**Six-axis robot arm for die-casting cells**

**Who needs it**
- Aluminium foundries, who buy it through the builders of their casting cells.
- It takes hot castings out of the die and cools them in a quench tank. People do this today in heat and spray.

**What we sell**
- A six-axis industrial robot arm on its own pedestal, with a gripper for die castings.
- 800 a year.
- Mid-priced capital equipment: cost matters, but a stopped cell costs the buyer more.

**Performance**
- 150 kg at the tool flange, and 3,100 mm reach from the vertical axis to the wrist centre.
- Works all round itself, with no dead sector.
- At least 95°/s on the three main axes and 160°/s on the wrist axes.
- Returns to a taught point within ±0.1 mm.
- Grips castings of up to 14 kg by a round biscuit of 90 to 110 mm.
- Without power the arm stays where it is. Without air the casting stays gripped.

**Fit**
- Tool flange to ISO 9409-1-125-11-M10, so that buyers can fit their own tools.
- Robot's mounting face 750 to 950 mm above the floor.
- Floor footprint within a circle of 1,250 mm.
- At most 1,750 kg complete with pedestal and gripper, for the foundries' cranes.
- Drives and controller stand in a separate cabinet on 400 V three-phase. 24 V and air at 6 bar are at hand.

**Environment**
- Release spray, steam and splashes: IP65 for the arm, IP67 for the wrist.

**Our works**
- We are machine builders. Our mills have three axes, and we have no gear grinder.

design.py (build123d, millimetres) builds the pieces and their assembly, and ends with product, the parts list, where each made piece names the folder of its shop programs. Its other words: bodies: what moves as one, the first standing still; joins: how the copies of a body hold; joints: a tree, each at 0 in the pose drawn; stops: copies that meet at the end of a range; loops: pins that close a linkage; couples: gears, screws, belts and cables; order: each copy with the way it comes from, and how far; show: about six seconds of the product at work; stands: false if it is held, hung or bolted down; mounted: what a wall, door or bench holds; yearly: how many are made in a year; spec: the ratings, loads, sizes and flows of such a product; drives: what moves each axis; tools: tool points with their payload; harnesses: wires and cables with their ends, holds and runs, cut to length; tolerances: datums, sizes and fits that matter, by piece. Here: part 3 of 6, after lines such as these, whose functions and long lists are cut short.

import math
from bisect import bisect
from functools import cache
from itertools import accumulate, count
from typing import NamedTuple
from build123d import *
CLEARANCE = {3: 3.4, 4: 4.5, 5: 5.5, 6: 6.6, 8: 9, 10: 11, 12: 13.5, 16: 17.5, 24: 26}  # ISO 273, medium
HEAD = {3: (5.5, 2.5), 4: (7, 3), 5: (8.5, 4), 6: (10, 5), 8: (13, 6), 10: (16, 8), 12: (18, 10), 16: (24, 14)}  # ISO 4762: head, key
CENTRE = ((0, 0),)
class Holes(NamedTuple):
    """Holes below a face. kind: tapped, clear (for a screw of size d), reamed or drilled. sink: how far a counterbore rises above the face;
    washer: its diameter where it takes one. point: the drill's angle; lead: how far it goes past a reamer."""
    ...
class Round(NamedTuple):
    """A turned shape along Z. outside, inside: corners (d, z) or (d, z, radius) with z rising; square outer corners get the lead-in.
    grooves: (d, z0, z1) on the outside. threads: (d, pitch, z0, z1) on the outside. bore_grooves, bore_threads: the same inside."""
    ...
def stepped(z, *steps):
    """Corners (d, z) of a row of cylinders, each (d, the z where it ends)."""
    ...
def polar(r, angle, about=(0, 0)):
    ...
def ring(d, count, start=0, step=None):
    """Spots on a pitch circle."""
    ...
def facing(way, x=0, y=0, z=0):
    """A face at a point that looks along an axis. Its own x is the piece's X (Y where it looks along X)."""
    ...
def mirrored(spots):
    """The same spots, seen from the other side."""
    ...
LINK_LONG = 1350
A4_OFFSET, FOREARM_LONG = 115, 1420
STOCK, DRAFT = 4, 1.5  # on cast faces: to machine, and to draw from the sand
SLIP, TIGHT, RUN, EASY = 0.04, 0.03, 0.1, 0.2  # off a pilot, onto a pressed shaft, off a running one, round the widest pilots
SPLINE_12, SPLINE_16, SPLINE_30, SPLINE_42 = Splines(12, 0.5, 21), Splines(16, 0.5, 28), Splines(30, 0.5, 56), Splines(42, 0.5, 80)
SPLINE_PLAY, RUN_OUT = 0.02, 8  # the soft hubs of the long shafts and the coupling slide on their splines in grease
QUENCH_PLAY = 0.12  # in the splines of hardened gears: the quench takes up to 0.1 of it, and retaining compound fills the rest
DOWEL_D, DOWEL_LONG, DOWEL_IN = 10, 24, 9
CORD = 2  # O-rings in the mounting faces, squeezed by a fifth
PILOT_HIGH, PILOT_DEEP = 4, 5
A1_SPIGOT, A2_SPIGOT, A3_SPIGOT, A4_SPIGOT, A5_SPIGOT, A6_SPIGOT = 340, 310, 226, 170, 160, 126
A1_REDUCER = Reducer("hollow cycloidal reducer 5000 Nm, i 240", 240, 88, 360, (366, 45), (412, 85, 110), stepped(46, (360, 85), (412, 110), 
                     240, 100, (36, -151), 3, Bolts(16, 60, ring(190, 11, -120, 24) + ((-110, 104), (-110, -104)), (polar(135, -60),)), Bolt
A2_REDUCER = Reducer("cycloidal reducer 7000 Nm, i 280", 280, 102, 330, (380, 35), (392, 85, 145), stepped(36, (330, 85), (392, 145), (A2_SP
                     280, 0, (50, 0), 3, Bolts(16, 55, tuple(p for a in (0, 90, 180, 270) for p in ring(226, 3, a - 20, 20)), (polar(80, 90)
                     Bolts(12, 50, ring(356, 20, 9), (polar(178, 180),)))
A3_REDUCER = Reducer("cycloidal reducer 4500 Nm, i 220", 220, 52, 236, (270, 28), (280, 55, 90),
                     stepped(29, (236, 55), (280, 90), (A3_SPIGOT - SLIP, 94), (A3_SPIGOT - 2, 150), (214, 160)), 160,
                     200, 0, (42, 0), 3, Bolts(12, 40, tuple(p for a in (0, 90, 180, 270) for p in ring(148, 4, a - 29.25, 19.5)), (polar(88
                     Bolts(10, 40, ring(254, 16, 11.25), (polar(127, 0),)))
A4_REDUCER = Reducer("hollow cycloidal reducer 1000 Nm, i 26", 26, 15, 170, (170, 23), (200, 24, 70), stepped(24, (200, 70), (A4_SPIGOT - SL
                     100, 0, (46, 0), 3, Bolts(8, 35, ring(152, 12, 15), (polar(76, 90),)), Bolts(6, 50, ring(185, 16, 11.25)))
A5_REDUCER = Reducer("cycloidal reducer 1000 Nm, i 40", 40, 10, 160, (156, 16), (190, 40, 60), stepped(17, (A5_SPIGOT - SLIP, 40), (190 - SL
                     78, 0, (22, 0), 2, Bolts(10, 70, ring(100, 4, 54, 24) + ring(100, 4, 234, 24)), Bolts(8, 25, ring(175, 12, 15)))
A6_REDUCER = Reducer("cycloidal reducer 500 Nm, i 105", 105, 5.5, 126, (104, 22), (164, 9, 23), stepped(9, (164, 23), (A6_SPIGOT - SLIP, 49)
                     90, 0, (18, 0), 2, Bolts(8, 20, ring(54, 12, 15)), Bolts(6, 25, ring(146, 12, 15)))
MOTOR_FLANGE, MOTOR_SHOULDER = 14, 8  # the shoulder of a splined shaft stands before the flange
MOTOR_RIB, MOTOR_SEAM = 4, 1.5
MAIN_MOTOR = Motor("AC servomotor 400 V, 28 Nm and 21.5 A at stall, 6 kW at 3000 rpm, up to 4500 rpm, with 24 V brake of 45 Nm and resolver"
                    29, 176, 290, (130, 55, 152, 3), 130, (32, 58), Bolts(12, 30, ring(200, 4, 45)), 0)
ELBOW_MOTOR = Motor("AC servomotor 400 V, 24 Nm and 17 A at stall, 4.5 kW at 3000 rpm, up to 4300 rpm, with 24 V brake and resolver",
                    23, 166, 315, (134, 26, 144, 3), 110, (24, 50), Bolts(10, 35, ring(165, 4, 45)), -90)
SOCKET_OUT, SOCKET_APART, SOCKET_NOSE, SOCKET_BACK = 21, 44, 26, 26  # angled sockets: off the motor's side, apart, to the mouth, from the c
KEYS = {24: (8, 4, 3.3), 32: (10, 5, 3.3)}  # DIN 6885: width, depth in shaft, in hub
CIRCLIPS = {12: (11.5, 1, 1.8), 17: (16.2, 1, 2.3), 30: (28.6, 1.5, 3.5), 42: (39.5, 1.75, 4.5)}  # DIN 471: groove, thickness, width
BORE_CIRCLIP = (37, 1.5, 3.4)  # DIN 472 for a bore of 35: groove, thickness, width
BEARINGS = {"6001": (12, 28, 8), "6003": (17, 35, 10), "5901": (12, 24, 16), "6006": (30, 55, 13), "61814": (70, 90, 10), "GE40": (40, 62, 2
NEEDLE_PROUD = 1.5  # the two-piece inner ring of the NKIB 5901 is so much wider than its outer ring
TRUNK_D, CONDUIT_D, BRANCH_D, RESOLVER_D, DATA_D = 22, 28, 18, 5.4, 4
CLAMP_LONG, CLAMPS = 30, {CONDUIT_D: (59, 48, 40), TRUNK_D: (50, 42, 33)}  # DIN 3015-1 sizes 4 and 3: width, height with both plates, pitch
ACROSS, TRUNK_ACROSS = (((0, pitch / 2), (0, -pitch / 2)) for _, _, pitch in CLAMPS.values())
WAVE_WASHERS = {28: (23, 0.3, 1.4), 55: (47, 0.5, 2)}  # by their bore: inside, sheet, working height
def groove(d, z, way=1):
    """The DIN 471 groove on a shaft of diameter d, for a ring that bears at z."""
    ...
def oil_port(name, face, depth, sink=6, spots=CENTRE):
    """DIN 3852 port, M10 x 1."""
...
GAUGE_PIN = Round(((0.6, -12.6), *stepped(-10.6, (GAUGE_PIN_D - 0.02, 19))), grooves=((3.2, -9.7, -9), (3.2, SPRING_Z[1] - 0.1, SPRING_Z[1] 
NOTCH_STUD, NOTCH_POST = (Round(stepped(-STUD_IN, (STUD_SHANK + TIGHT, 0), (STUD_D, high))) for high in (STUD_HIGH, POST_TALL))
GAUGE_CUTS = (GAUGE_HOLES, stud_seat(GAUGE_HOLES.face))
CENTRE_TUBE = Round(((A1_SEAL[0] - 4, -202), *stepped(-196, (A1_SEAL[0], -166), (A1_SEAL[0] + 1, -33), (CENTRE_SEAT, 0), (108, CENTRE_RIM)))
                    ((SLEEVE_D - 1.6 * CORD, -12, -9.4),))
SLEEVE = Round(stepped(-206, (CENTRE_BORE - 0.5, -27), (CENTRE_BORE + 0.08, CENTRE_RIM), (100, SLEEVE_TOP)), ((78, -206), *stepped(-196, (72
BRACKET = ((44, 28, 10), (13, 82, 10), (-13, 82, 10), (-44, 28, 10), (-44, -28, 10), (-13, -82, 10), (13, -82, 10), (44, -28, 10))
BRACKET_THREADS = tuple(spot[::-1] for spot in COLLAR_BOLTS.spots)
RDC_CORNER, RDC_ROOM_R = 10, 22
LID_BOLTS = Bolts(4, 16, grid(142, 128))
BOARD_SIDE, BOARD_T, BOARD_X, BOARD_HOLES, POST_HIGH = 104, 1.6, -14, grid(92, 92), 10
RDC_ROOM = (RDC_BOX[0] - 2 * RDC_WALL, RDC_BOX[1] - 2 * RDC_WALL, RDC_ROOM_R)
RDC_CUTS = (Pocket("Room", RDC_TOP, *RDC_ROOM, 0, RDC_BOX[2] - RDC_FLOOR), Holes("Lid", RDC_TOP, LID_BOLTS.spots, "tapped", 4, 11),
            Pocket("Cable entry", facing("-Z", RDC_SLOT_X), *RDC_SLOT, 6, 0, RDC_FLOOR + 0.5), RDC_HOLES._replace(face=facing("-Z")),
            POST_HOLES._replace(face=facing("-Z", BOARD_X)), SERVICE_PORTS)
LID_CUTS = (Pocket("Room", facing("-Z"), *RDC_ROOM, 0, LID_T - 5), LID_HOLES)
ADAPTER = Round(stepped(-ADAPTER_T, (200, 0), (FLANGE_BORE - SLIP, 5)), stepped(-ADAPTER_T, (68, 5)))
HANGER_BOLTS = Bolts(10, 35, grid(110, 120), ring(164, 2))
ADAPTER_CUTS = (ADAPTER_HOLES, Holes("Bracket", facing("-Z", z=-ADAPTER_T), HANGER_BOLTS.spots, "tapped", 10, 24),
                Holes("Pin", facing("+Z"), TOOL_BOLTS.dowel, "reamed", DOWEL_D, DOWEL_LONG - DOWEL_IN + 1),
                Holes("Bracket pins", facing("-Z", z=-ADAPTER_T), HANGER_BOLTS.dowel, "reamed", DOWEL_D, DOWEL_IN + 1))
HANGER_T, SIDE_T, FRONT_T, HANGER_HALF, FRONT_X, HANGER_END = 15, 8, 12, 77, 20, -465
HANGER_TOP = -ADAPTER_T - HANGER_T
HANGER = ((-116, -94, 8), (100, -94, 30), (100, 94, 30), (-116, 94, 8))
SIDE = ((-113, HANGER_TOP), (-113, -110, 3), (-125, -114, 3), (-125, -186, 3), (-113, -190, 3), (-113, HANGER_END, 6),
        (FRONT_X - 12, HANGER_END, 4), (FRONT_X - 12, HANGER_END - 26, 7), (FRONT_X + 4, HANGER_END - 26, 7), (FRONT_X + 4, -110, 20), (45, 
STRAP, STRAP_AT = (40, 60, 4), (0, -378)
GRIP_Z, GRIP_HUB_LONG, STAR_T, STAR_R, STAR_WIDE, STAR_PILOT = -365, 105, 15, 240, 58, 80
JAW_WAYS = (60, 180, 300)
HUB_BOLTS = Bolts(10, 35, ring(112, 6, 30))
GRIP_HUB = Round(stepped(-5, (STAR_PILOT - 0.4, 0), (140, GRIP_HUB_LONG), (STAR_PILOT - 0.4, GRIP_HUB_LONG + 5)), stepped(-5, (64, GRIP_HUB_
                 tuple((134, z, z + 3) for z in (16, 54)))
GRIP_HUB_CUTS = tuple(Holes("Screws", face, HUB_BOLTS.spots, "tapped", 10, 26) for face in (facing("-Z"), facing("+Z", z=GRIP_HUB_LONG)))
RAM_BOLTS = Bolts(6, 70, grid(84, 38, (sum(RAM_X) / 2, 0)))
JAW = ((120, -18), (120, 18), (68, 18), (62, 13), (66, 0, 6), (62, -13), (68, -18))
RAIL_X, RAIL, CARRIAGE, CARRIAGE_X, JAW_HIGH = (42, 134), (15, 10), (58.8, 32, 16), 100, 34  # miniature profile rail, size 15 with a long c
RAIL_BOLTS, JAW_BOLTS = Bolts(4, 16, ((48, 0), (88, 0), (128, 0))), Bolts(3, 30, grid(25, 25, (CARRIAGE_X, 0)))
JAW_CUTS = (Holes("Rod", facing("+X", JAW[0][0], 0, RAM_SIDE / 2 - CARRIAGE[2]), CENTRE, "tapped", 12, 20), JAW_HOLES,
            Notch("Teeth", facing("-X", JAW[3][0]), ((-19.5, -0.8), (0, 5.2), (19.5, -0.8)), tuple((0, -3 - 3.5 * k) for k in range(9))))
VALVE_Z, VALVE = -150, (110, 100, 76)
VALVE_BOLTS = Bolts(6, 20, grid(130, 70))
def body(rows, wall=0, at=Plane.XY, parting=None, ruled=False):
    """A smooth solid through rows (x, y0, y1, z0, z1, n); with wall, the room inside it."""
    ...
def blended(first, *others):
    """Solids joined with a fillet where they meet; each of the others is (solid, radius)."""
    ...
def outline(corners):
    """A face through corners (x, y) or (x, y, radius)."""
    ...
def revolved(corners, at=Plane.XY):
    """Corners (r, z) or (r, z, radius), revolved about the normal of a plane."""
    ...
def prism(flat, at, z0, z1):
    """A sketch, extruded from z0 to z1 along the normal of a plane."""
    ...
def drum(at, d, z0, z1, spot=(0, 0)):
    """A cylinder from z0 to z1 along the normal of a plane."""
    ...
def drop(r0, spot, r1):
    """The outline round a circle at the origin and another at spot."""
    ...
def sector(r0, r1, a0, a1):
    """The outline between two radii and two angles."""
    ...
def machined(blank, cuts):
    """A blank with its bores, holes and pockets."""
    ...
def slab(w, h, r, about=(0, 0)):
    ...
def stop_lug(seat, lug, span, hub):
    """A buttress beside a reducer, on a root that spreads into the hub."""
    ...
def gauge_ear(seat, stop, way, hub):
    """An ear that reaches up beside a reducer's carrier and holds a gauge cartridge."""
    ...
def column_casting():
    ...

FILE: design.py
def make_column():
    return machined(column_casting(), COLUMN_CUTS)


@cache
def link_skin():
    side = facing("-Y")
    with BuildPart() as skin:
        add(body(BEAM, parting=0))
        add(drum(HUB_SEAT, 404, STOCK - 1, 100), mode=Mode.SUBTRACT)
        add(drum(HEAD_SEAT, 310, STOCK - 1, 100), mode=Mode.SUBTRACT)
        add(drum(HEAD_SEAT, 396, 32, 100), mode=Mode.SUBTRACT)
        add(revolved(HUB, side))
        add(revolved(HEAD_OUTLINE, facing("-Y", LINK_LONG)))
        add(prism(drop(120, LEVER_AT, LEVER_R), side, 247, 245 + LEVER_T))
        add(drum(CRANK, 80, -10, STOCK))
        add([prism(slab(40, 80, 8), pad, -30, STOCK) for pad in LINK_CLAMPS])
        add([drum(side, 36, 350, 398, at) for at in LINK_BOSSES])
        add(drum(LINK_EARTH.face, 26, -22, 3))
    return skin.part


@cache
def link_casting():
    side = facing("-Y")
    with BuildPart() as link:
        add(link_skin())
        add(body(BEAM_ROOM, parting=0, ruled=True) - [revolved(HUB, side), prism(slab(30, 70, 8), LINK_CLAMPS[1], -23, 0), drum(HUB_SEAT, 404 + 2 * BEAM_WALL, -BEAM_WALL, 100)], mode=Mode.SUBTRACT)
        add(revolved(HUB_ROOM, side), mode=Mode.SUBTRACT)
        add(revolved(HEAD_ROOM, facing("-Y", LINK_LONG)), mode=Mode.SUBTRACT)
        add(drum(CRANK, PIN_D - 10, -PIN_IN - 1, 10), mode=Mode.SUBTRACT)
        add([prism(slab(230, 66, 32, (x, 0)), side, 330, 420) for x in LINK_WINDOWS], mode=Mode.SUBTRACT)
    return link.part


def make_link_arm():
    return machined(link_casting(), LINK_CUTS)


def hatch_outline():
    return slab(*(size + 2 * HATCH_RIM for size in HATCH_SIZE), 14)


@cache
def forearm_skin():
    with BuildPart() as skin:
        add(blended(body(ARM, parting=A4_OFFSET), (body(HAUNCH, at=UPRIGHT), HAUNCH_BLEND),
                    *((prism(slab(*ARM_PAD, 12, at), Plane.XY, 180, ARM_PAD_TOP + STOCK), 8) for at in ARM_PADS)))
        add(revolved(((0, STOCK), (ELBOW_R, STOCK), (ELBOW_R - 2, -68, 8), (0, -68)), A3_SEAT))
        add(stop_lug(A3_SEAT, A3_LUG, A3_LUG_SPAN, 118))
        add(gauge_ear(A3_SEAT, A3_STOP, A3_GAUGE_WAY, ELBOW_R - 8))
        add(prism(hatch_outline(), HATCH, -36, STOCK))
        add(prism(slab(92, 60, 16), INLET, -70, STOCK))
        add(drum(ARM_CLIP, 22, -8, STOCK))
        add(drum(ARM_PORT.face, 40, -20, 3))
        add(drum(ARM_EARTH.face, 26, -12, 3))
    return skin.part


@cache
def forearm_casting():
    with BuildPart() as arm:
        add(forearm_skin())
        add([body(ARM_ROOM, parting=A4_OFFSET + 8) - prism(hatch_outline(), HATCH, -HATCH_FRAME, 0), body(HAUNCH_ROOM, parting=A4_OFFSET + 12)], mode=Mode.SUBTRACT)
        add(drum(MOUTH, MOUTH_D, -50, 10), mode=Mode.SUBTRACT)
        add(drum(MOUTH, SHAFT_NECK_D + 7, -50, 10, A4_LINE), mode=Mode.SUBTRACT)
        add([drum(REAR_FACE, 56, -40, 10, at) for at in mirrored((A4_LINE, A5_LINE))], mode=Mode.SUBTRACT)
        add(prism(slab(ELBOW_MOTOR.side + 8, ELBOW_MOTOR.side + 8, 20), A3_MOTOR_SEAT, -3, 80), mode=Mode.SUBTRACT)
        add(prism(slab(152, 152, 14), A3_MOTOR_SEAT, -4, STOCK))
        add(drum(A3_SEAT, 90, -80, 10), mode=Mode.SUBTRACT)
        add(drum(INLET, 42, -80, 10), mode=Mode.SUBTRACT)
        add(prism(slab(*OUTLET_SIZE, 22), OUTLET, 0, 100), mode=Mode.SUBTRACT)
        add(prism(slab(*HATCH_SIZE, 24), HATCH, -50, 10), mode=Mode.SUBTRACT)
    return arm.part


def make_forearm():
    return machined(forearm_casting(), FOREARM_CUTS)


@cache
def neck_skin():
    with BuildPart() as skin:
        add(drum(facing("+Y"), 2 * NECK_R, -NECK_HALF - STOCK, NECK_HALF + STOCK))
        split(bisect_by=Plane.YZ.offset(NECK_FRONT), keep=Keep.BOTTOM)
        add(body(NECK_ROWS, parting=0))
        add(drum(NECK_SEAT, NECK_FLANGE[0], -NECK_FLANGE[1] - 3, STOCK))
        add(prism(slab(36, WRIST_EAR, 8, (-7, 0)).rotate(Axis.Z, A4_GAUGE[1]), A4_ZERO.face, -HOLDER_T, 2))
        add(drum(A5_NOTCH.face, 20, -8, STOCK - 1))
    return skin.part


@cache
def neck_casting():
    with BuildPart() as neck:
        add(neck_skin())
        add(revolved(NECK_ROOM, facing("+X")) - drum(NECK_PORT.face, 26, -20, 0), mode=Mode.SUBTRACT)
    return neck.part


def make_wrist_neck():
    return machined(neck_casting(), NECK_CUTS)


@cache
def swing_skin():
    with BuildPart() as skin:
        add(body(NOSE))
        add(revolved(((0, FORK_HALF), (CHEEK_D / 2, FORK_HALF, 8), (CHEEK_D / 2, LEFT_FACE + STOCK), (0, LEFT_FACE + STOCK)), facing("+Y")))
        add(prism(drop(*CHEEK), facing("-Y"), FORK_HALF, RIGHT_FACE + STOCK))
        add(drum(facing("-Y"), CARTRIDGE_D + 14, 44, FORK_HALF + 2, CHEEK[1]))
        add(prism(slab(36, WRIST_EAR, 8, (6, 0)), A5_ZERO.face, -HOLDER_T, 3))
    return skin.part


@cache
def swing_casting():
    with BuildPart() as swing:
        add(swing_skin())
        add(drum(facing("+Y"), A5_SPIGOT - 10, FORK_HALF - 1, 120), mode=Mode.SUBTRACT)
        add(drum(facing("-Y"), 74, 40, 120), mode=Mode.SUBTRACT)
        add(revolved(((0, 10), (58, 10), (58, -23), (21, -23), (21, -73), (0, -73)), A6_SEAT), mode=Mode.SUBTRACT)
    return swing.part


def make_swing_housing():
    return machined(swing_casting(), SWING_CUTS)


# ---------------------------------------------------------------- Plates
def plate(flat, thickness, *holes):
    """A flat piece with round holes, each (d, spots)."""
    with BuildPart() as piece:
        with BuildSketch():
            add(flat)
            for d, spots in holes:
                with Locations(*spots):
                    Circle(d / 2, mode=Mode.SUBTRACT)
        extrude(amount=thickness)
    return piece.part


def clear(bolts):
    return CLEARANCE[bolts.m], bolts.spots


def make_floor_flange():
    return plate(Circle(FLOOR_D / 2), FLOOR_T, (FLOOR_BORE, CENTRE), (ANCHOR_D, ANCHORS), (LIFTING_D, LIFTING_HOLES))


def make_pedestal_shell():
    with BuildPart() as shell:
        with BuildSketch():
            Circle(SHELL_D / 2)
            Circle(SHELL_D / 2 - SHELL_T, mode=Mode.SUBTRACT)
            Rectangle(SHELL_GAP, SHELL_D, align=(Align.CENTER, Align.MIN), mode=Mode.SUBTRACT)  # root gap of the seam
        extrude(amount=SHELL_HIGH)
    return shell.part


def make_top_flange():
    return plate(Circle(SHELL_D / 2), TOP_T, (TOP_BORE, CENTRE), (24, BASE_BOLTS), (KNOCK_OUT_D, BASE_PINS))


def make_adapter_plate():
    return plate(Circle(ADAPTER_D / 2), TOP_T, (TOP_BORE, CENTRE), (CLEARANCE[24], BASE_BOLTS), (BASE_PIN_D, BASE_PINS))


def make_pedestal_block():
    return plate(outline(((-BLOCK_OUT, -BLOCK_WIDE / 2), (-400, -BLOCK_WIDE / 2), (-400, BLOCK_WIDE / 2), (-BLOCK_OUT, BLOCK_WIDE / 2))), BLOCK_HIGH, (SHELL_D, CENTRE))


def make_connector_plate():
    return plate(outline(mirrored_corners(PLATE_OUTLINE)) - slab(*X30_CUT, 3, X30_AT), PLATE_T, clear(PLATE_BOLTS), (X31_D + 0.4, (X31_AT,)), (CLEARANCE[8], (EARTH_AT,)), (4, X30_BOLTS.spots))


def make_clamp_shelf():
    near, far = BOX_BACK - BASE_CLAMP.origin.X, CLAMP_LONG / 2 + 2
    return plate(outline(((near, -SHELF_WIDE / 2), (far, -SHELF_WIDE / 2, 6), (far, SHELF_WIDE / 2, 6), (near, SHELF_WIDE / 2))), SHELF_T, (6, TRUNK_ACROSS), (EARTH_BAR_BOLTS.m, EARTH_BAR_THREADS))


def make_cable_tray():
    return plate(Circle(TRAY_D / 2), TRAY_T)


def make_arm_hatch():
    return plate(hatch_outline(), HATCH_T, clear(HATCH_BOLTS))


def mirrored_corners(corners):
    return [(x, -y, r) for x, y, r in corners]


def make_base_cover():
    with BuildSketch() as flat:
        Circle(COVER_R[1])
        Rectangle(COVER_R[1], 2 * COVER_HALF, align=(Align.MAX, Align.CENTER), mode=Mode.INTERSECT)
        Circle(COVER_R[0], mode=Mode.SUBTRACT)
        with Locations((STOP_X, 0)):
            RectangleRounded(STOP_PIN[0] + 1, 2 * (STOP_TRAVEL + CRUSH_STROKE) + STOP_LONG, 4, mode=Mode.SUBTRACT)
    return plate(flat.sketch, COVER_T, clear(COVER_BOLTS))


def stop_tiers():
    """The drag stop's pin, shoulders and slider, each as (outline, height)."""
    return (slab(*STOP_PIN, 5), STOP_HIGH), (slab(STOP_PIN[0], STOP_LONG, 3), STOP_SHOULDER), (slab(STOP_WIDE - STOP_PLAY, STOP_LONG, 4), STOP_LEDGE)


def make_drag_stop():
    tiers = stop_tiers()
    with BuildPart() as stop:
        for flat, high in tiers:
            extrude(flat, high)
    return machined(stop.part, CRUSH_SEATS)


def make_crush_tube():
    return tube(CRUSH_D, CRUSH_BORE, -CRUSH_SEAT, CRUSH_FREE)


def make_cable_bracket():
    """Open to one side, so that it goes round the laid cables."""
    way_in = SlotCenterToCenter(60, TRUNK_D + 8).moved(Pos(30, 0))
    return plate(outline(BRACKET) - way_in, BRACKET_T, clear(BRACKET_BOLTS), (6, BRACKET_THREADS))


def make_gauge_block():
    return machined(plate(slab(*GAUGE_BLOCK[:2], 5), GAUGE_BLOCK[2]), GAUGE_CUTS)


def make_gauge_holder():
    return machined(plate(slab(HOLDER_X[1] - HOLDER_X[0], HOLDER_WIDE, 5, (sum(HOLDER_X) / 2, 0)), HOLDER_T, clear(HOLDER_BOLTS)), (A6_ZERO,))


def stop_outline(stop):
    seat = stop.gear.d / 2
    horn = [polar(back, stop.half - 90, polar(r, stop.half)) for r, back in ((seat - 10, BUFFER_LONG), (stop.horn, BUFFER_LONG), (stop.horn - 6, BUFFER_LONG + 40))]
    horn.append(polar(stop.back - 2, stop.heel))
    with BuildSketch() as flat:
        add([sector(seat - 5, stop.back, -stop.foot, stop.foot), outline(horn), outline(mirrored(horn))])
        Circle(seat, mode=Mode.SUBTRACT)
        fillet([v for v in flat.vertices() if abs(math.hypot(v.X, v.Y) - stop.back) < 0.01], 3)
    return flat.sketch


def make_a2_stop():
    return machined(plate(stop_outline(A2_STOP), A2_STOP.t), A2_STOP.cuts())


def make_a3_stop():
    return machined(plate(stop_outline(A3_STOP), A3_STOP.t), A3_STOP.cuts())


def rdc_outline():
    return slab(*RDC_BOX[:2], RDC_CORNER)


def make_electronics_box():
    return machined(plate(rdc_outline(), RDC_BOX[2]), RDC_CUTS)


def make_box_lid():
    return machined(plate(rdc_outline(), LID_T), LID_CUTS)


def make_box_gasket():
    return plate(rdc_outline() - slab(*RDC_ROOM), GASKET_T, clear(LID_BOLTS))


def make_resolver_board():
    return plate(Rectangle(BOARD_SIDE, BOARD_SIDE), BOARD_T, (3.2, BOARD_HOLES))


def make_train_cover():
    return machined(plate(drop(*CHEEK), TRAIN_COVER_T), (TRAIN_COVER_HOLES, TRAIN_PORTS))


def make_train_gasket():
    return plate(drop(*CHEEK) - drop(55, CHEEK[1], 37), GASKET_T, clear(TRAIN_BOLTS))


# ---------------------------------------------------------------- Turned pieces and gears
def turned(shape, *cuts):
    with BuildPart() as piece:
        with BuildSketch(Plane.XZ):
            add(outline(shape.profile()))
            for d, z0, z1 in shape.grooves:
                with Locations((d / 2, z0)):
                    Rectangle(6, z1 - z0, align=Align.MIN, mode=Mode.SUBTRACT)
            for d, z0, z1 in shape.bore_grooves:
                with Locations((0, z0)):
                    Rectangle(d / 2, z1 - z0, align=Align.MIN, mode=Mode.SUBTRACT)
        revolve(axis=Axis.Z)
    return machined(piece.part, cuts)


def tube(d, bore, z0, z1):
    with BuildPart() as piece:
        with BuildSketch(Plane.XY.offset(z0)):
            Circle(d / 2)
            Circle(bore / 2, mode=Mode.SUBTRACT)
        extrude(amount=z1 - z0)
    return piece.part

def keyed(blank, bore, z0, z1):
    """A hub with its DIN 6885 keyway toward +X."""
    with BuildPart() as piece:
        add(blank)
        with BuildSketch(Plane.XY.offset(z0)):
            Rectangle(bore / 2 + KEYS[bore][2], KEYS[bore][0], align=(Align.MIN, Align.CENTER))
        extrude(amount=z1 - z0, mode=Mode.SUBTRACT)
    return piece.part


def splined(blank, spline, *lengths):
    """A shaft with a spline along each length (z0, z1)."""
    with BuildPart() as piece:
        add(blank)
        for z0, z1 in lengths:
            with BuildSketch(Plane.XY.offset(z0)):
                Circle(spline.d / 2 + 0.5)
                Polygon(*spline.corners(spline.root, spline.d), align=None, mode=Mode.SUBTRACT)
            extrude(amount=z1 - z0, mode=Mode.SUBTRACT)
    return piece.part


def broached(shape, spline, play=SPLINE_PLAY):
    """A turned hub with a splined bore."""
    with BuildPart() as piece:
        add(turned(shape))
        with BuildSketch(Plane.XY.offset(shape.outside[0][1])):
            Polygon(*spline.hub(play), align=None)
        extrude(amount=shape.outside[-1][1] - shape.outside[0][1], mode=Mode.SUBTRACT)
    return piece.part


def tooth_flanks(teeth, points):
    """The gap beside the tooth on +X, as (radius, half its angle) from the foot of the involute to over the tip."""
    pitch = MODULE * teeth / 2
    base = pitch * math.cos(math.radians(20))
    involute = lambda r: math.tan(a := math.acos(min(1, base / r))) - a
    foot, top = max(base, pitch - 1.05 * MODULE), pitch + 1.1 * MODULE
    radii = [foot + (top - foot) * k / (points - 1) for k in range(points)]
    return [(r, math.degrees((math.pi * MODULE / 2 + BACKLASH) / 2 / pitch + involute(r) - involute(pitch))) for r in radii]


def hobbed(blank, teeth, z0, z1):
    """A blank with involute teeth of 20 degrees, one of them on +X. They run at up to 14 m/s, so their flanks are ground when hard, to quality 6."""
    pitch, sides = MODULE * teeth / 2, tooth_flanks(teeth, 3)
    flanks = [[polar(r, 180 / teeth + side * half) for r, half in sides] for side in (1, -1)]
    roots = [polar(pitch - 1.25 * MODULE, 180 / teeth + side * 0.8 * sides[0][1]) for side in (1, -1)]
    with BuildSketch() as gap:
        with BuildLine():
            ThreePointArc(*flanks[0])
            Polyline(flanks[0][0], *roots, flanks[1][0])
            ThreePointArc(*flanks[1])
            Polyline(flanks[1][2], polar(pitch + 2 * MODULE, 180 / teeth), flanks[0][2])
        make_face()
    with BuildPart() as gear:
        add(blank)
        with BuildSketch(Plane.XY.offset(z0)):
            with PolarLocations(0, teeth):
                add(gap.sketch)
        extrude(amount=z1 - z0, mode=Mode.SUBTRACT)
    return gear.part


def bevel_gear(bevel, blank):
    """Tooth gaps taper toward the apex; the flanks are milled in fine passes along their straight lines, and lapped in pairs when hard."""
    ends, top = [], (bevel.flank()[-1][0], 2 * bevel.module)
    for share in (0.55, 1.3):
        left, right = ([(bevel.point(h, share)[0], side * w * share, bevel.point(h, share)[1]) for w, h in (*bevel.flank(), top)] for side in (1, -1))
        with BuildLine() as gap:
            Spline(*left[1:-1])
            Polyline(*left[-2:], right[-1], right[-2])
            Spline(*right[-2:0:-1])
            Polyline(right[1], right[0], *left[:2])
        ends.append(gap.wire())
    with BuildPart() as gear:
        add(blank)
        with PolarLocations(0, bevel.teeth, 180 / bevel.teeth):
            add(Solid.make_loft(ends, ruled=True), mode=Mode.SUBTRACT)
    return gear.part


def make_large_bevel():
    return bevel_gear(LARGE_BEVEL, broached(LARGE_BEVEL.blank(), SPLINE_30, QUENCH_PLAY))


def make_small_bevel():
    return bevel_gear(SMALL_BEVEL, broached(SMALL_BEVEL.blank(), SPLINE_12, QUENCH_PLAY))


def make_a4_pinion():
    return hobbed(splined(turned(A4_PINION), SPLINE_16, PINION_SPLINE), PINION_TEETH, A4_GEAR_X - 1, A4_GEAR_X + GEAR_WIDE + 1)


def make_a5_pinion():
    return hobbed(splined(turned(A5_PINION), SPLINE_16, PINION_SPLINE), PINION_TEETH, A5_GEAR_X - 1, A5_GEAR_X + GEAR_WIDE + 1)


def make_a4_gear():
    return hobbed(broached(A4_GEAR, SPLINE_42, QUENCH_PLAY), A4_TEETH, 0, GEAR_WIDE)


def make_a5_gear():
    return hobbed(broached(A5_GEAR, SPLINE_30, QUENCH_PLAY), A5_TEETH, 0, GEAR_WIDE)


def make_train_gear():
    return hobbed(broached(TRAIN_GEAR, SPLINE_12, QUENCH_PLAY), TRAIN_TEETH, TRAIN_TOP - TRAIN_WIDE, TRAIN_TOP)


def make_idler():
    return hobbed(turned(IDLER), TRAIN_TEETH, TRAIN_TOP - TRAIN_WIDE, TRAIN_TOP)


def make_idler_stud():
    return turned(IDLER_STUD)


def make_cross_shaft():
    return splined(turned(CROSS_SHAFT, *CROSS_ENDS), SPLINE_12, SMALL_SPLINE, TRAIN_SPLINE)


def make_cartridge():
    return turned(CARTRIDGE, CARTRIDGE_HOLES)


def make_a5_tube():
    return splined(turned(A5_TUBE), SPLINE_30, *TUBE_SPLINES)


def make_bevel_spacer():
    return turned(BEVEL_SPACER)


def make_a6_shaft():
    return splined(splined(turned(A6_SHAFT, A6_END), SPLINE_16, A6_SPLINES[0]), SPLINE_12, A6_SPLINES[1])


def make_a6_coupling():
    return broached(COUPLING, SPLINE_16)


def make_a4_spacer():
    return turned(A4_SPACER)


def make_a5_spacer():
    return turned(A5_SPACER)


def make_a4_liner():
    return turned(A4_LINER)


def make_a5_liner():
    return turned(A5_LINER)


def make_shaft_hub():
    return broached(SHAFT_HUB, SPLINE_16)


def make_rear_hub():
    return broached(REAR_HUB, SPLINE_16)


def make_shaft_tube():
    return turned(SHAFT_TUBE)


def make_shaft_neck():
    return turned(SHAFT_NECK)


def make_input_housing():
    return turned(HOUSING, *HOUSING_CUTS)


def make_dome_cover():
    return turned(DOME, DOME_HOLES)


def make_tool_flange():
    return turned(FLANGE, *FLANGE_CUTS, A6_NOTCH)


def make_zero_cartridge():
    return turned(ZERO)


def make_gauge_pin():
    return turned(GAUGE_PIN)


def make_notch_stud():
    return turned(NOTCH_STUD, zero_notch(facing("+Z", z=STUD_HIGH)))


def make_notch_post():
    return turned(NOTCH_POST, zero_notch(facing("+Z", z=POST_TALL)))


def make_centre_tube():
    return turned(CENTRE_TUBE)


def make_cable_sleeve():
    return turned(SLEEVE)


# ---------------------------------------------------------------- Counterbalance
def eye_outline():
    with BuildSketch() as flat:
        Circle(EYE_R)
        Rectangle(EYE_SHANK, EYE_WIDE, align=(Align.MIN, Align.CENTER))
        fillet(flat.vertices().filter_by_position(Axis.X, 1, EYE_R), 12)
    return flat.sketch


def make_balancer_eye():
    return machined(plate(eye_outline(), EYE_T), EYE_CUTS)


def make_balancer_pin():
    return turned(PIN)


def make_thrust_ring():
    return turned(THRUST_RING)


def make_cylinder_cap():
    return turned(CAP, CAP_VENT)


def make_cylinder_tube():
    return turned(BARREL)


def head_outline():
    return drop(HEAD_R, (FLASK_OUT, 0), LOBE_R)


def make_cylinder_head():
    return machined(prism(head_outline(), Plane.XY, *HEAD_Z), HEAD_CUTS)


def make_gland():
    return turned(GLAND, GLAND_HOLES)


def make_piston():
    return turned(PISTON)


def make_piston_collar():
    return turned(PISTON_COLLAR)


def make_piston_rod():
    return turned(ROD)


# ---------------------------------------------------------------- Gripper
def shifted(spots, y):
    return tuple((a, b + y) for a, b in spots)


def make_tool_adapter():
    return turned(ADAPTER, *ADAPTER_CUTS)


def make_hanger_top():
    return plate(outline(HANGER), HANGER_T, clear(HANGER_BOLTS), (DOWEL_D, HANGER_BOLTS.dowel))


def make_hanger_side():
    return plate(outline(SIDE), SIDE_T)


def make_hanger_strap():
    return plate(slab(*STRAP, STRAP_AT), SIDE_T)


def make_hanger_front():
    flat = outline(((-HANGER_HALF, HANGER_END), (HANGER_HALF, HANGER_END), (HANGER_HALF, HANGER_TOP), (-HANGER_HALF, HANGER_TOP)))
    return plate(flat, FRONT_T, (STAR_PILOT, ((0, GRIP_Z),)), (CLEARANCE[10], shifted(HUB_BOLTS.spots, GRIP_Z)), (6, shifted(VALVE_BOLTS.spots, VALVE_Z)))


def make_gripper_hub():
    return turned(GRIP_HUB, *GRIP_HUB_CUTS)


def on_arms(bolts):
    return tuple(polar(math.hypot(x, y), way + math.degrees(math.atan2(y, x))) for way in JAW_WAYS for x, y in bolts.spots)


RAIL_HOLES = Holes("Rails", facing("-Z", z=5), on_arms(RAIL_BOLTS), "clear", 4, STAR_T - 5, 5)


def make_gripper_star():
    with BuildSketch() as flat:
        Circle(76)
        with PolarLocations(STAR_R / 2, 3, JAW_WAYS[0]):
            RectangleRounded(STAR_R, STAR_WIDE, 8)
    return machined(plate(flat.sketch, STAR_T, (STAR_PILOT, CENTRE), clear(HUB_BOLTS), (6, on_arms(RAM_BOLTS))), (RAIL_HOLES,))


def make_jaw():
    return machined(plate(outline(JAW), JAW_HIGH), JAW_CUTS)


# ---------------------------------------------------------------- Bought reducers
REDUCERS = {"A1": A1_REDUCER, "A2": A2_REDUCER, "A3": A3_REDUCER, "A4": A4_REDUCER, "A5": A5_REDUCER, "A6": A6_REDUCER}


def tapped(face, bolts, depth):
    dowel = [Holes("Dowel", face, bolts.dowel, "reamed", DOWEL_D, DOWEL_IN + PILOT_DEEP)] * bool(bolts.dowel)
    return (Holes("Screws", face, bolts.spots, "tapped", bolts.m, depth, through=True), *dowel)


def flange_holes(stop, depth):
    """Threads for the link arm, and the ways of the screws and dowels that go on into the stop segment."""
    bolts, (_, z0, z1) = stop.gear.case_bolts, stop.gear.flange
    face = facing("+Z", z=z1)
    return (*tapped(face, bolts._replace(spots=tuple(spot for spot in bolts.spots if not stop.takes(spot))), depth),
            Holes("Stop", face, stop.on_case(stop.bolts.spots), "clear", bolts.m, z1 - z0), Holes("Stop dowels", face, stop.on_case(stop.dowel[2]), "reamed", stop.dowel[0], z1 - z0, through=True))


def case_port(gear, angle, z):
    """An oil port in the rim of a reducer's case."""
    rim = gear.flange[0] / 2 - 3
    return oil_port("Oil", Plane(Rot(0, 0, angle) * facing("+X", rim, 0, z).location), round(rim - 0.43 * gear.d), 4)


def carrier_face(gear):
    return tapped(facing("-Z", z=-PILOT_HIGH), gear.carrier_bolts._replace(dowel=mirrored(gear.carrier_bolts.dowel)), PILOT_HIGH + 0.72 * gear.plate[1])


A1_DRAIN, A3_PORTS = case_port(A1_REDUCER, 105, 97), [case_port(A3_REDUCER, angle, 66) for angle in (135, 315)]
CASE_HOLES = {
    "A1": (Holes("Screws", facing("-Z", z=85), A1_REDUCER.case_bolts.spots, "clear", 12, 25), Holes("Dowel", facing("+Z", z=110), A1_REDUCER.case_bolts.dowel, "reamed", DOWEL_D, 18), A1_DRAIN),
    "A2": flange_holes(A2_STOP, 26),
    "A3": (*flange_holes(A3_STOP, 24), *A3_PORTS),
    "A4": (Holes("Screws", facing("-Z", z=31), A4_REDUCER.case_bolts.spots, "clear", 6, 39, 7), stud_seat(facing("-Z", z=24), polar(*A4_GAUGE))),
    "A5": (Holes("Screws", facing("+Z", z=51), A5_REDUCER.case_bolts.spots, "clear", 8, 11, 9), *tapped(facing("+Z", z=60), DOME_BOLTS, 12)),
    "A6": (Holes("Screws", facing("-Z", z=9), A6_REDUCER.case_bolts.spots, "clear", 6, 14),),
}
CARRIER_HOLES = {axis: carrier_face(gear) for axis, gear in REDUCERS.items()}
CARRIER_HOLES["A1"] += (Holes("Oil way", facing("-Z", z=-PILOT_HIGH), COLUMN_PORT.spots, "drilled", 9, A1_REDUCER.plate[1], through=True),)
CARRIER_HOLES["A4"] = tapped(facing("-Z"), A4_REDUCER.carrier_bolts._replace(dowel=mirrored(A4_REDUCER.carrier_bolts.dowel)), 17)
CARRIER_HOLES["A5"] = (Holes("Screws", facing("+Z", z=A5_REDUCER.stack - 10), A5_REDUCER.carrier_bolts.spots, "clear", 10, A5_REDUCER.stack - 10, 10),)
CARRIER_HOLES["A6"] += (FLANGE_PIN._replace(face=facing("-Z", z=-PILOT_HIGH), depth=10, through=False),)
BRIDGE_T, BRIDGES = 8, {"A2": 0, "A5": -60}  # where the case is the output, a bridge across it carries the input's tail


class Stack(NamedTuple):
    """Inside a reducer: diameters of pin ring, carrier, middle hole, crank and spur gear; the cranks' radius; and where seal, bearings and discs begin and end."""
    pins: float
    carrier: float
    middle: float
    crank: float
    spur: float
    crank_r: float
    z: tuple


def stack(gear):
    middle, carrier, t = gear.hollow or gear.pinion[0] + RUN, round(0.76 * gear.d), gear.plate[1]
    crank_r = round((middle + carrier) / 4)
    levels = tuple(round(t + 1 + share * (gear.stack - t - 1)) for share in (0, 0.14, 0.34, 0.53, 0.72, 0.92))
    return Stack(round(0.87 * gear.d), carrier, middle, round(0.1 * gear.d), 2 * abs(abs(gear.pinion[1]) - crank_r) - gear.pinion[0] - 0.4, crank_r, levels)


def crank_spots(gear):
    return ring(2 * stack(gear).crank_r, gear.cranks, 180)


def case_seal(gear):
    """(mean diameter, z of the face, which way the face looks)."""
    if gear is A5_REDUCER:
        return A5_SPIGOT + 3, gear.flange[1], -1
    return round(max(d for d, z in gear.case if z > gear.flange[2])) + 3.5, gear.flange[2], 1


def make_reducer_case(axis):
    gear, inner = REDUCERS[axis], stack(REDUCERS[axis])
    mouth = ((gear.plate[0] + 1, inner.z[0]),) * (gear.case[0][1] < inner.z[0])
    d, z, way = case_seal(gear)
    with BuildPart() as case:
        add(turned(Round(gear.case, stepped(gear.case[0][1], *mouth, (inner.pins, gear.stack))), *CASE_HOLES[axis]))
        add(tube(d + 1.3 * CORD, d - 1.3 * CORD, *sorted((z, z - way * 0.8 * CORD))), mode=Mode.SUBTRACT)
        if axis in BRIDGES:
            bar = prism(slab(2 * gear.d, gear.pinion[0] + 14, 2).rotate(Axis.Z, BRIDGES[axis]), Plane.XY, gear.stack, gear.stack + BRIDGE_T) & drum(Plane.XY, inner.pins + 8, 0, 2 * gear.stack)
            add(joined(bar, less=[drum(Plane.XY, inner.pins + 2, 0, gear.stack + 1), drum(Plane.XY, inner.middle, 0, 2 * gear.stack)]))
    return case.part


def posts(gear, play):
    """The carrier's posts between the cranks; with play, the discs' windows."""
    inner = stack(gear)
    with BuildSketch() as flat:
        Circle(inner.carrier / 2 - 3 + play)
        Circle(inner.middle / 2 + 5 - play, mode=Mode.SUBTRACT)
        with PolarLocations(0, gear.cranks, 180):
            Rectangle(gear.d, 2 * (inner.crank - play), align=(Align.MIN, Align.CENTER), mode=Mode.SUBTRACT)
    return flat.sketch


def make_reducer_carrier(axis):
    gear, inner = REDUCERS[axis], stack(REDUCERS[axis])
    t = gear.plate[1]
    outside = stepped(-PILOT_HIGH, (gear.pilot - SLIP, 0), (gear.plate[0], t), (inner.carrier + 4, inner.z[1] - 0.05), (inner.carrier, inner.z[5] + 0.05), (inner.carrier + 4, gear.stack))
    with BuildPart() as carrier:
        add(turned(Round(outside, stepped(-PILOT_HIGH, (inner.middle, gear.stack)))))
        add(drum(Plane.XY, gear.d, inner.z[2], inner.z[4]), mode=Mode.SUBTRACT)
        extrude(posts(gear, 0).moved(Pos(0, 0, inner.z[2])), inner.z[4] - inner.z[2])
        for spot in crank_spots(gear):
            add([drum(Plane.XY, inner.spur + 2, 0.76 * t, t - 1, spot), drum(Plane.XY, inner.crank, t - 2, gear.stack, spot)], mode=Mode.SUBTRACT)
        if gear is A4_REDUCER:
            add(drum(Plane.XY, gear.pinion[0] + 8, -PILOT_HIGH, 2), mode=Mode.SUBTRACT)
        if gear.pinion[1]:
            add(drum(Plane.XY, gear.pinion[0] + RUN, 0, t - 1, (gear.pinion[1], 0)), mode=Mode.SUBTRACT)
    return machined(carrier.part, CARRIER_HOLES[axis])


@cache
def make_reducer_crank(axis):
    gear, inner = REDUCERS[axis], stack(REDUCERS[axis])
    return turned(Round(stepped(0.76 * gear.plate[1], (inner.spur, gear.plate[1] - 1), (inner.crank, gear.stack))))


@cache
def make_reducer_disc(axis):
    gear, inner = REDUCERS[axis], stack(REDUCERS[axis])
    return plate(Circle(inner.pins / 2 - 0.5) - posts(gear, 1.5), (inner.z[4] - inner.z[2]) / 2 - 0.6, (inner.middle + 2, CENTRE), (inner.crank, crank_spots(gear)))


@cache
def make_reducer_bearing(axis):
    inner = stack(REDUCERS[axis])
    return tube(inner.pins, inner.carrier + RUN, 0, min(inner.z[2] - inner.z[1], inner.z[5] - inner.z[4]))


def make_reducer_seal(axis):
    inner = stack(REDUCERS[axis])
    return tube(inner.pins, inner.carrier + 4 + RUN, inner.z[0], inner.z[1] - 1)


def with_key(shaft, d, z, length):
    with BuildPart() as piece:
        add(shaft)
        with BuildSketch(facing("+X", d / 2 - KEYS[d][1], 0, z)):
            SlotOverall(length, KEYS[d][0], rotation=90)
        extrude(amount=KEYS[d][1] + KEYS[d][2] - 0.3)
    return piece.part


def main_input(gear, tail, motor, wall):
    """An input pinion whose sleeve takes the motor's shaft through a wall."""
    d, floor = motor.shaft[0], motor.shaft[1] - wall + 1
    steps = ((d + 14, -0.05), (gear.pinion[0], gear.plate[1] - 1.5)) if gear.hollow else ((gear.pinion[0] + 6, -PILOT_HIGH - 0.05), *tail)
    shape = Round(stepped(PILOT_DEEP - wall, *steps), ((d, PILOT_DEEP - wall), (d, floor), (0, floor)))
    return keyed(turned(shape), d, -wall, floor)


def make_reducer_input(axis):
    gear = REDUCERS[axis]
    d, end = gear.pinion[0], gear.stack + BRIDGE_T * (axis in BRIDGES)
    tail = ((d, end + 0.05), (d + 6, end + 3))
    if axis == "A4":
        seat = NECK_BACK - A4_GEAR_X
        shape = Round(stepped(-2, (d + 6, 1.95), (d, gear.stack + 0.05), (d + 6, seat - GEAR_WIDE), (SPLINE_42.tip, seat + 5.5)), stepped(-2, (34, seat + 5.5)), (groove(42, seat),))
        return splined(turned(shape), SPLINE_42, (seat - GEAR_WIDE, seat + 5.5))
    if axis == "A5":
        nose, front, back = (z - NECK_HALF for z in (LARGE_END, LARGE_FRONT, LARGE_BEVEL.hub[2] + LARGE_SHIM))
        shape = Round(stepped(nose, (SPLINE_30.tip, back), (38, -PILOT_HIGH - 0.05), *tail), grooves=(groove(30, front, -1),))
        return splined(turned(shape), SPLINE_30, (nose, back))
    if axis == "A6":
        nose = A6_INPUT_END.face.origin.Z
        back = nose + SMALL_END - SMALL_BACK
        shape = Round(stepped(-PILOT_HIGH - 3, (d + 4, -PILOT_HIGH - 0.05), (d, gear.stack + 0.05), (d + 6, back), (SPLINE_12.tip, nose)))
        return splined(turned(shape, A6_INPUT_END), SPLINE_12, (back, nose))
    return main_input(gear, tail, *{"A1": (MAIN_MOTOR, A1_MOTOR_SEAT.origin.Z - COLUMN_FOOT), "A2": (MAIN_MOTOR, A2_MOTOR_Y - A2_FACE), "A3": (ELBOW_MOTOR, A3_MOTOR_Y - A3_FACE)}[axis])


# ---------------------------------------------------------------- Bought motors
def motor_room(motor):
    """Bore of the housing, and where the room begins, the stator ends and the room ends."""
    end = motor.length - motor.cap[1] - 34
    return motor.side - 30, 22, end - 0.14 * motor.length, end


def sockets(motor):
    """The mouths of the power and the resolver socket; z points out of each."""
    z = motor.length - motor.cap[1] - SOCKET_BACK
    spots = [(0, z), (0, z - SOCKET_APART)] if abs(motor.swivel) == 90 else [(SOCKET_APART / 2, z), (-SOCKET_APART / 2, z)]
    return [Pos(motor.side / 2 + SOCKET_OUT, *spot) * Rot(180 + motor.swivel, 0, 0) * Pos(0, 0, SOCKET_NOSE) for spot in spots]


def motor_bearings(motor):
    return 8, motor_room(motor)[3] + 3

@cache
def make_motor_housing(motor):
    a, d, back = motor.side, motor.shaft[0] + 3, motor.length - motor.cap[1]
    bore, start, _, end = motor_room(motor)
    notch = a / 2 - motor.bolts.spots[0][0] + HEAD[motor.bolts.m][0] / 2 + 2
    with BuildPart() as housing:
        with BuildSketch():
            RectangleRounded(a, a, 0.09 * a)
        extrude(amount=MOTOR_FLANGE)
        for z0, z1, inset in ((MOTOR_FLANGE, 0.16 * back, 0), (0.16 * back, 0.68 * back, 2), (0.68 * back, back, 0)):
            with BuildSketch(Plane.XY.offset(z0)):
                Rectangle(a - 2 * inset, a - 2 * inset)
                with GridLocations(a, a, 2, 2):
                    RectangleRounded(2 * notch, 2 * notch, HEAD[motor.bolts.m][0] / 2 + 2, mode=Mode.SUBTRACT)
            extrude(amount=z1 - z0)
        with BuildSketch(Plane.XY.offset(back)):
            RectangleRounded(motor.cap[2], motor.cap[2], 0.45 * motor.cap[2] if motor.cap[2] < motor.cap[0] else 4, rotation=45)
            Rectangle(motor.cap[0], motor.cap[0], mode=Mode.INTERSECT)
        extrude(amount=motor.cap[1])
        chamfer(housing.edges().group_by(Axis.Z)[-1], motor.cap[3])
        with BuildSketch(Plane.XY.offset(0.16 * back)):  # ribs along the stator's corners
            with PolarLocations(a / 2 - 1.5, 4):
                with GridLocations(0, a - 2 * notch - 3 * MOTOR_RIB, 1, 2):
                    Rectangle(3, MOTOR_RIB)
        extrude(amount=0.52 * back)
        with BuildSketch(*(Plane.XY.offset(z) for z in (0.16 * back - 2 * MOTOR_SEAM, 0.76 * back, back - 2 * MOTOR_SEAM))):  # seams of the end shields and the cap
            Rectangle(a + 2, a + 2)
            Rectangle(a - 2 * MOTOR_SEAM, a - 2 * MOTOR_SEAM, mode=Mode.SUBTRACT)
        extrude(amount=MOTOR_SEAM, mode=Mode.SUBTRACT)
        with BuildSketch(*(facing(way, 0, side * (a / 2 - 2), 0.56 * back) for way, side in (("+Y", 1), ("-Y", -1)))):
            RectangleRounded(0.3 * a, 0.16 * back, 3)
        extrude(amount=2)
        add(turned(Round(stepped(-PILOT_HIGH, (motor.pilot - SLIP, 2)))))
        for mouth, size in zip(sockets(motor), (26, 20)):
            add(drum(Plane(mouth), size, -SOCKET_NOSE - size / 2 - 2, 0))
            add(drum(Plane(mouth * Pos(0, 0, -SOCKET_NOSE) * Rot(0, -90, 0)), size - 3, 0, SOCKET_OUT + 3))
        add([drum(Plane.XY, bore, start, end), drum(Plane.XY, d + 1, -PILOT_HIGH, end + 20), drum(Plane.XY, 52, end + 16, end + 32),
             *(drum(Plane.XY, d + 20, z, z + 10) for z in motor_bearings(motor))], mode=Mode.SUBTRACT)
        add(tube(motor.pilot + 4 + 1.3 * CORD, motor.pilot + 4 - 1.3 * CORD, 0, 0.8 * CORD), mode=Mode.SUBTRACT)
    return machined(housing.part, (motor_holes(motor),))


def motor_holes(motor):
    return Holes("Screws", facing("+Z", z=MOTOR_FLANGE), motor.bolts.spots, "clear", motor.bolts.m, MOTOR_FLANGE)


@cache
def make_motor_stator(motor):
    bore, start, iron, _ = motor_room(motor)
    return turned(Round(stepped(start + 2, (bore - 10, start + 16), (bore, iron - 16), (bore - 10, iron - 2)), stepped(start + 2, (0.6 * bore, iron - 2))))


@cache
def make_motor_rotor(motor):
    (d, out), (bore, start, iron, end) = motor.shaft, motor_room(motor)
    stub = (SPLINE_16.tip, -MOTOR_SHOULDER) if d == SPLINE_16.d else (d - SLIP, -PILOT_DEEP)
    shape = Round(stepped(-out, stub, (d + 3, start + 16), (0.6 * bore - 2, iron - 16), (d + 3, iron + 1), (0.7 * bore, iron + 5), (d + 3, end + 15), (26, end + 30)))
    if d == SPLINE_16.d:
        return splined(turned(shape), SPLINE_16, (-out, -MOTOR_SHOULDER))
    return with_key(turned(shape), d, -(out + PILOT_DEEP) / 2, out - PILOT_DEEP - 4)


@cache
def make_motor_brake(motor):
    bore, _, iron, end = motor_room(motor)
    return tube(bore, motor.shaft[0] + 8, iron + 5.3, end)


@cache
def make_motor_resolver(motor):
    end = motor_room(motor)[3]
    return tube(52, 27, end + 16, end + 31)


@cache
def make_motor_ball_cage(motor):
    return tube(motor.shaft[0] + 23 - SLIP, motor.shaft[0] + 3 + SLIP, 0.02, 9.98)


# ---------------------------------------------------------------- Standard parts and small bought units
@cache
def make_screw(m, length):
    head, key = HEAD[m]
    with BuildPart() as screw:
        add(revolved(((0, -length), (m / 2 - 0.5, -length), (m / 2, 0.5 - length), (m / 2, 0), (head / 2, 0), (head / 2, 0.9 * m), (0.44 * head, m), (0, m))))
        with BuildSketch(Plane.XY.offset(m)):
            RegularPolygon(key / 2, 6, major_radius=False)
        extrude(amount=-0.55 * m, mode=Mode.SUBTRACT)
    return screw.part


def hexagon(flats, z0, z1):
    with BuildPart() as piece:
        with BuildSketch(Plane.XY.offset(z0)):
            RegularPolygon(flats / 2, 6, major_radius=False)
        extrude(amount=z1 - z0)
    return piece.part


def joined(*solids, less=()):
    with BuildPart() as piece:
        add(list(solids))
        if less:
            add(list(less), mode=Mode.SUBTRACT)
    return piece.part


def make_hold_down_bolt():
    return joined(hexagon(36, 0, 15) & revolved(((0, 0), (21, 0), (21, 12.7), (18, 15), (0, 15))), drum(Plane.XY, 24, -80, 0))


def make_dowel(d, length):
    return turned(Round(stepped(0, (d, length))))


def make_flat_pin():
    """Its upper half bears only across the line to the round pin."""
    pin = turned(Round(stepped(0, (BASE_PIN_D + TIGHT, 20), (BASE_PIN_D - SLIP, 40))))
    return joined(pin, less=[prism(slab(4, 12, 1, (side * 4.5, 0)), Plane.XY, 20, 40) for side in (1, -1)])


def make_washer(outside, inside, thick):
    return tube(outside, inside, 0, thick)


def make_wave_washer(bore):
    """Drawn a tenth higher than its room."""
    inside, sheet, high = WAVE_WASHERS[bore]
    wave = (high + 0.1 - sheet) / 2
    rims = [Edge.make_spline([(*polar(d / 2, a), wave * (1 + math.cos(math.radians(3 * a)))) for a in range(0, 360, 10)], periodic=True) for d in (inside, bore - 0.4)]
    with BuildPart() as washer:
        extrude(Face.make_surface_from_curves(*rims), sheet, dir=(0, 0, 1))
    return washer.part


def make_gauge_spring():
    high = SPRING_Z[1] - SPRING_Z[0] - SPRING_WIRE
    with BuildPart() as spring:
        with BuildLine():
            coil = Helix(high / 6, high, SPRING_D / 2, (0, 0, SPRING_Z[0] + SPRING_WIRE / 2))
        with BuildSketch(Plane(coil @ 0, z_dir=coil % 0)):
            Circle(SPRING_WIRE / 2)
        sweep(is_frenet=True)
    return spring.part


def make_gauge_clip():
    return plate(Circle(3.6) - Rectangle(2.7, 8, align=(Align.CENTER, Align.MIN)), 0.6, (GAUGE_PIN.grooves[0][0], CENTRE))


def make_gauge_cap():
    return turned(Round(stepped(10, (16, 23)), ((12, 10), (12, 21), (0, 21))))


def make_circlip(d):
    seat, thick, wide = CIRCLIPS[d]
    with BuildSketch() as flat:
        with Locations((0, 0.2 * wide)):
            Circle(seat / 2 + 0.8 * wide)
        Rectangle(3.5, d, align=(Align.CENTER, Align.MAX), mode=Mode.SUBTRACT)
    return plate(flat.sketch, thick, (seat, CENTRE))


def make_bore_circlip():
    seat, thick, wide = BORE_CIRCLIP
    return plate(Circle(seat / 2) - Rectangle(9, seat, align=(Align.CENTER, Align.MAX)), thick, (seat - 1.6 * wide, ((0, -0.2 * wide),)))


def make_bearing(name, part):
    d, outside, wide = BEARINGS[name]
    race, cage = round(d + 0.36 * (outside - d), 1), 2.5 * (name == "5901")

    def track(d, play=0):
        """The row of balls, or the sphere of a plain bearing"""
        return [(d / 2 + play + 0.08 * (outside - race) * high, share * wide) for high, share in ((0, 0), (0, 0.3), (1, 0.4), (1, 0.6), (0, 0.7), (0, 1))]

    walls = {"inner": ([(d / 2, 0), (d / 2, wide)], track(race)), "cage": (track(race, 0.02), track(race + cage)), "outer": (track(race + cage, 0.02), [(outside / 2, 0), (outside / 2, wide)])}[part]
    narrower = [drum(Plane.XY, outside + 2, z, z + 3) for z in (0, wide - 3) if (name, part) == ("GE40", "outer")]
    wider = [tube(race, d, -NEEDLE_PROUD, 0)] * ((name, part) == ("5901", "inner"))
    return joined(revolved(walls[1] + walls[0][::-1]), *wider, less=narrower)


def make_o_ring(mean, cord=CORD):
    with BuildPart() as o_ring:
        Torus(mean / 2, cord / 2)
    return o_ring.part


def make_shaft_seal(shaft, bore, wide):
    """Its lip, drawn into the shaft, looks along Z toward the oil."""
    r, out = shaft / 2, bore / 2
    return joined(revolved(((r + 1.5, 0), (out - 0.5, 0), (out + 0.1, 0.7), (out + 0.1, wide - 0.7), (out - 0.5, wide), (out - 2.5, wide), (out - 2.5, 2), (r + 2.1, 2),
                            (r + 2.1, wide - 0.4), (r + 1.5, wide - 0.4), (r - 0.1, wide - 2), (r + 1.5, 2))))


def make_piston_seal():
    """A U-ring on its back-up ring; the lips look toward the rod's side."""
    (d, z0, z1), out = SEAL_GROOVE, CYLINDER_BORE / 2
    return joined(revolved(((d / 2, z0), (out - 0.05, z0), (out - 0.05, z1 - 4), (out + 0.4, z1 - 1), (out - 1.5, z1 - 1), (out - 2.5, z1 - 4), (d / 2 + 1.5, z1 - 1), (d / 2 - 0.4, z1 - 1))))


def make_guide_ring():
    bore, z0, z1 = GUIDE_GROOVE
    return joined(tube(CYLINDER_BORE - SLIP, bore, z0, z1), less=[prism(slab(10, GUIDE_SPLIT, 0.2, (bore / 2, 0)), Plane.XY, z0 - 1, z1 + 1)])


def make_wiper():
    (d, z0, z1), r = WIPER, ROD_D / 2
    return joined(revolved(((r + 1, z0), (d / 2 + 0.05, z0), (d / 2 + 0.05, z1), (r + 2, z1), (r + 0.6, z1 + 2), (r - 0.2, z1 + 2), (r + 1, z1 - 2))))


def make_oil_plug():
    return joined(turned(Round(stepped(-8, (10, 0), (14, 3)))), less=[hexagon(5, -2, 3)])


def make_buffer():
    return joined(revolved(((0, -BUFFER_STUD), (6, -BUFFER_STUD), (6, 0), (BUFFER_D / 2, 0), (BUFFER_D / 2, BUFFER_LONG, 4), (0, BUFFER_LONG))))


def make_clamp(bore):
    wide, high, pitch = CLAMPS[bore]
    block = plate(slab(CLAMP_LONG, wide, 3), high, (CLEARANCE[6], ring(pitch, 2, 90)))
    return joined(block, less=[drum(facing("+X", z=high / 2), bore, -CLAMP_LONG, CLAMP_LONG)])


def make_branch_clip():
    axis = facing("+X", *CLIP_AT)
    return joined(plate(slab(15, 32, 1, (0, 8)), 2, (CLEARANCE[6], CENTRE)), drum(axis, BRANCH_D + 3.6, -7.5, 7.5), less=[drum(axis, BRANCH_D, -8, 8)])


def make_collar(bore):
    return plate(slab(*COLLAR[:2], 10), COLLAR[2], (bore, CENTRE), clear(COLLAR_BOLTS))


def make_accumulator():
    r, end = FLASK_D / 2, FLASK_NECK + FLASK_LONG
    return joined(revolved(((0, -11), (8, -11), (8, 0), (15, 0), (15, FLASK_NECK), (r, FLASK_NECK, 47), (r, end, 50), (11, end), (11, end + 16), (0, end + 16))),
                  less=[revolved(((0, -11), (4, -11), (4, FLASK_NECK + 7), (r - 7, FLASK_NECK + 7, 42), (r - 7, end - 7, 45), (0, end - 7)))])


def make_gaiter():
    ((r0, z0, _), (r1, z1, z2)), t = GAITER_CUFFS, GAITER_T
    start = GLAND_HOLES.face.origin.Z + GLAND_BOLTS.m + 1
    pitch = (z1 - t - start) / GAITER_FOLDS
    folds = [(first * (last / first) ** (k / (GAITER_FOLDS - 1)), start + (k + share) * pitch) for k in range(GAITER_FOLDS) for (first, last), share in zip(GAITER_R, (0.5, 1))]
    outer = [corner for k, (r, z) in enumerate(folds[:-1]) for corner in (((r + 6, z),) if k % 2 else ((r + t, z - t), (r + t, z + t)))]
    inner = [corner for k, (r, z) in enumerate(folds[:-1]) for corner in (((r - t, z - t), (r - t, z + t)) if k % 2 else ((r - 6, z),))]
    return joined(revolved(((r0, z0), (r0 + 2, z0), (r0 + 2, start), *outer, (r1 + 2, z1), (r1 + 2, z2), (r1, z2), (r1, z1 - 2 * t), *inner[::-1], (r0, start + t))))


def make_gaiter_clamp(r, z0, _):
    return joined(tube(2 * r + 5.6, 2 * r + 3.6, z0 + 1, z0 + 8), prism(slab(5, 10, 1, (-r - 4.8, 0)), Plane.XY, z0 + 1, z0 + 8))


def make_pressure_gauge():
    return turned(Round(stepped(-8, (10, 0), (14, 10), (40, 30))))


def make_filling_valve():
    return joined(turned(Round(stepped(-8, (10, 0), (14, 28)))), hexagon(17, 4, 12))


def make_bursting_disc():
    return joined(turned(Round(stepped(-8, (10, 0), (14, 3)))), hexagon(14, 3, 12), less=[drum(Plane.XY, 5, -8, 4), drum(Plane.XY, 5, 4.5, 12)])


def make_breather():
    return joined(turned(Round(stepped(-5, (5, 0), (7, 9)))), hexagon(8, 0, 4), less=[drum(Plane.XY, 3, -5, 7.5)])


def make_service_cap():
    return joined(turned(Round(stepped(-6, (20, 0), (22, 14)))), hexagon(26, 0, 6))


def make_board_post():
    return joined(hexagon(5.5, 0, POST_HIGH), drum(Plane.XY, 3, -5, 0), less=[drum(Plane.XY, 3, POST_HIGH - 8, POST_HIGH)])


def make_standoff():
    return joined(hexagon(13, 0, STANDOFF), drum(Plane.XY, 8, -14, 0), less=[drum(Plane.XY, 8, STANDOFF - 16, STANDOFF)])
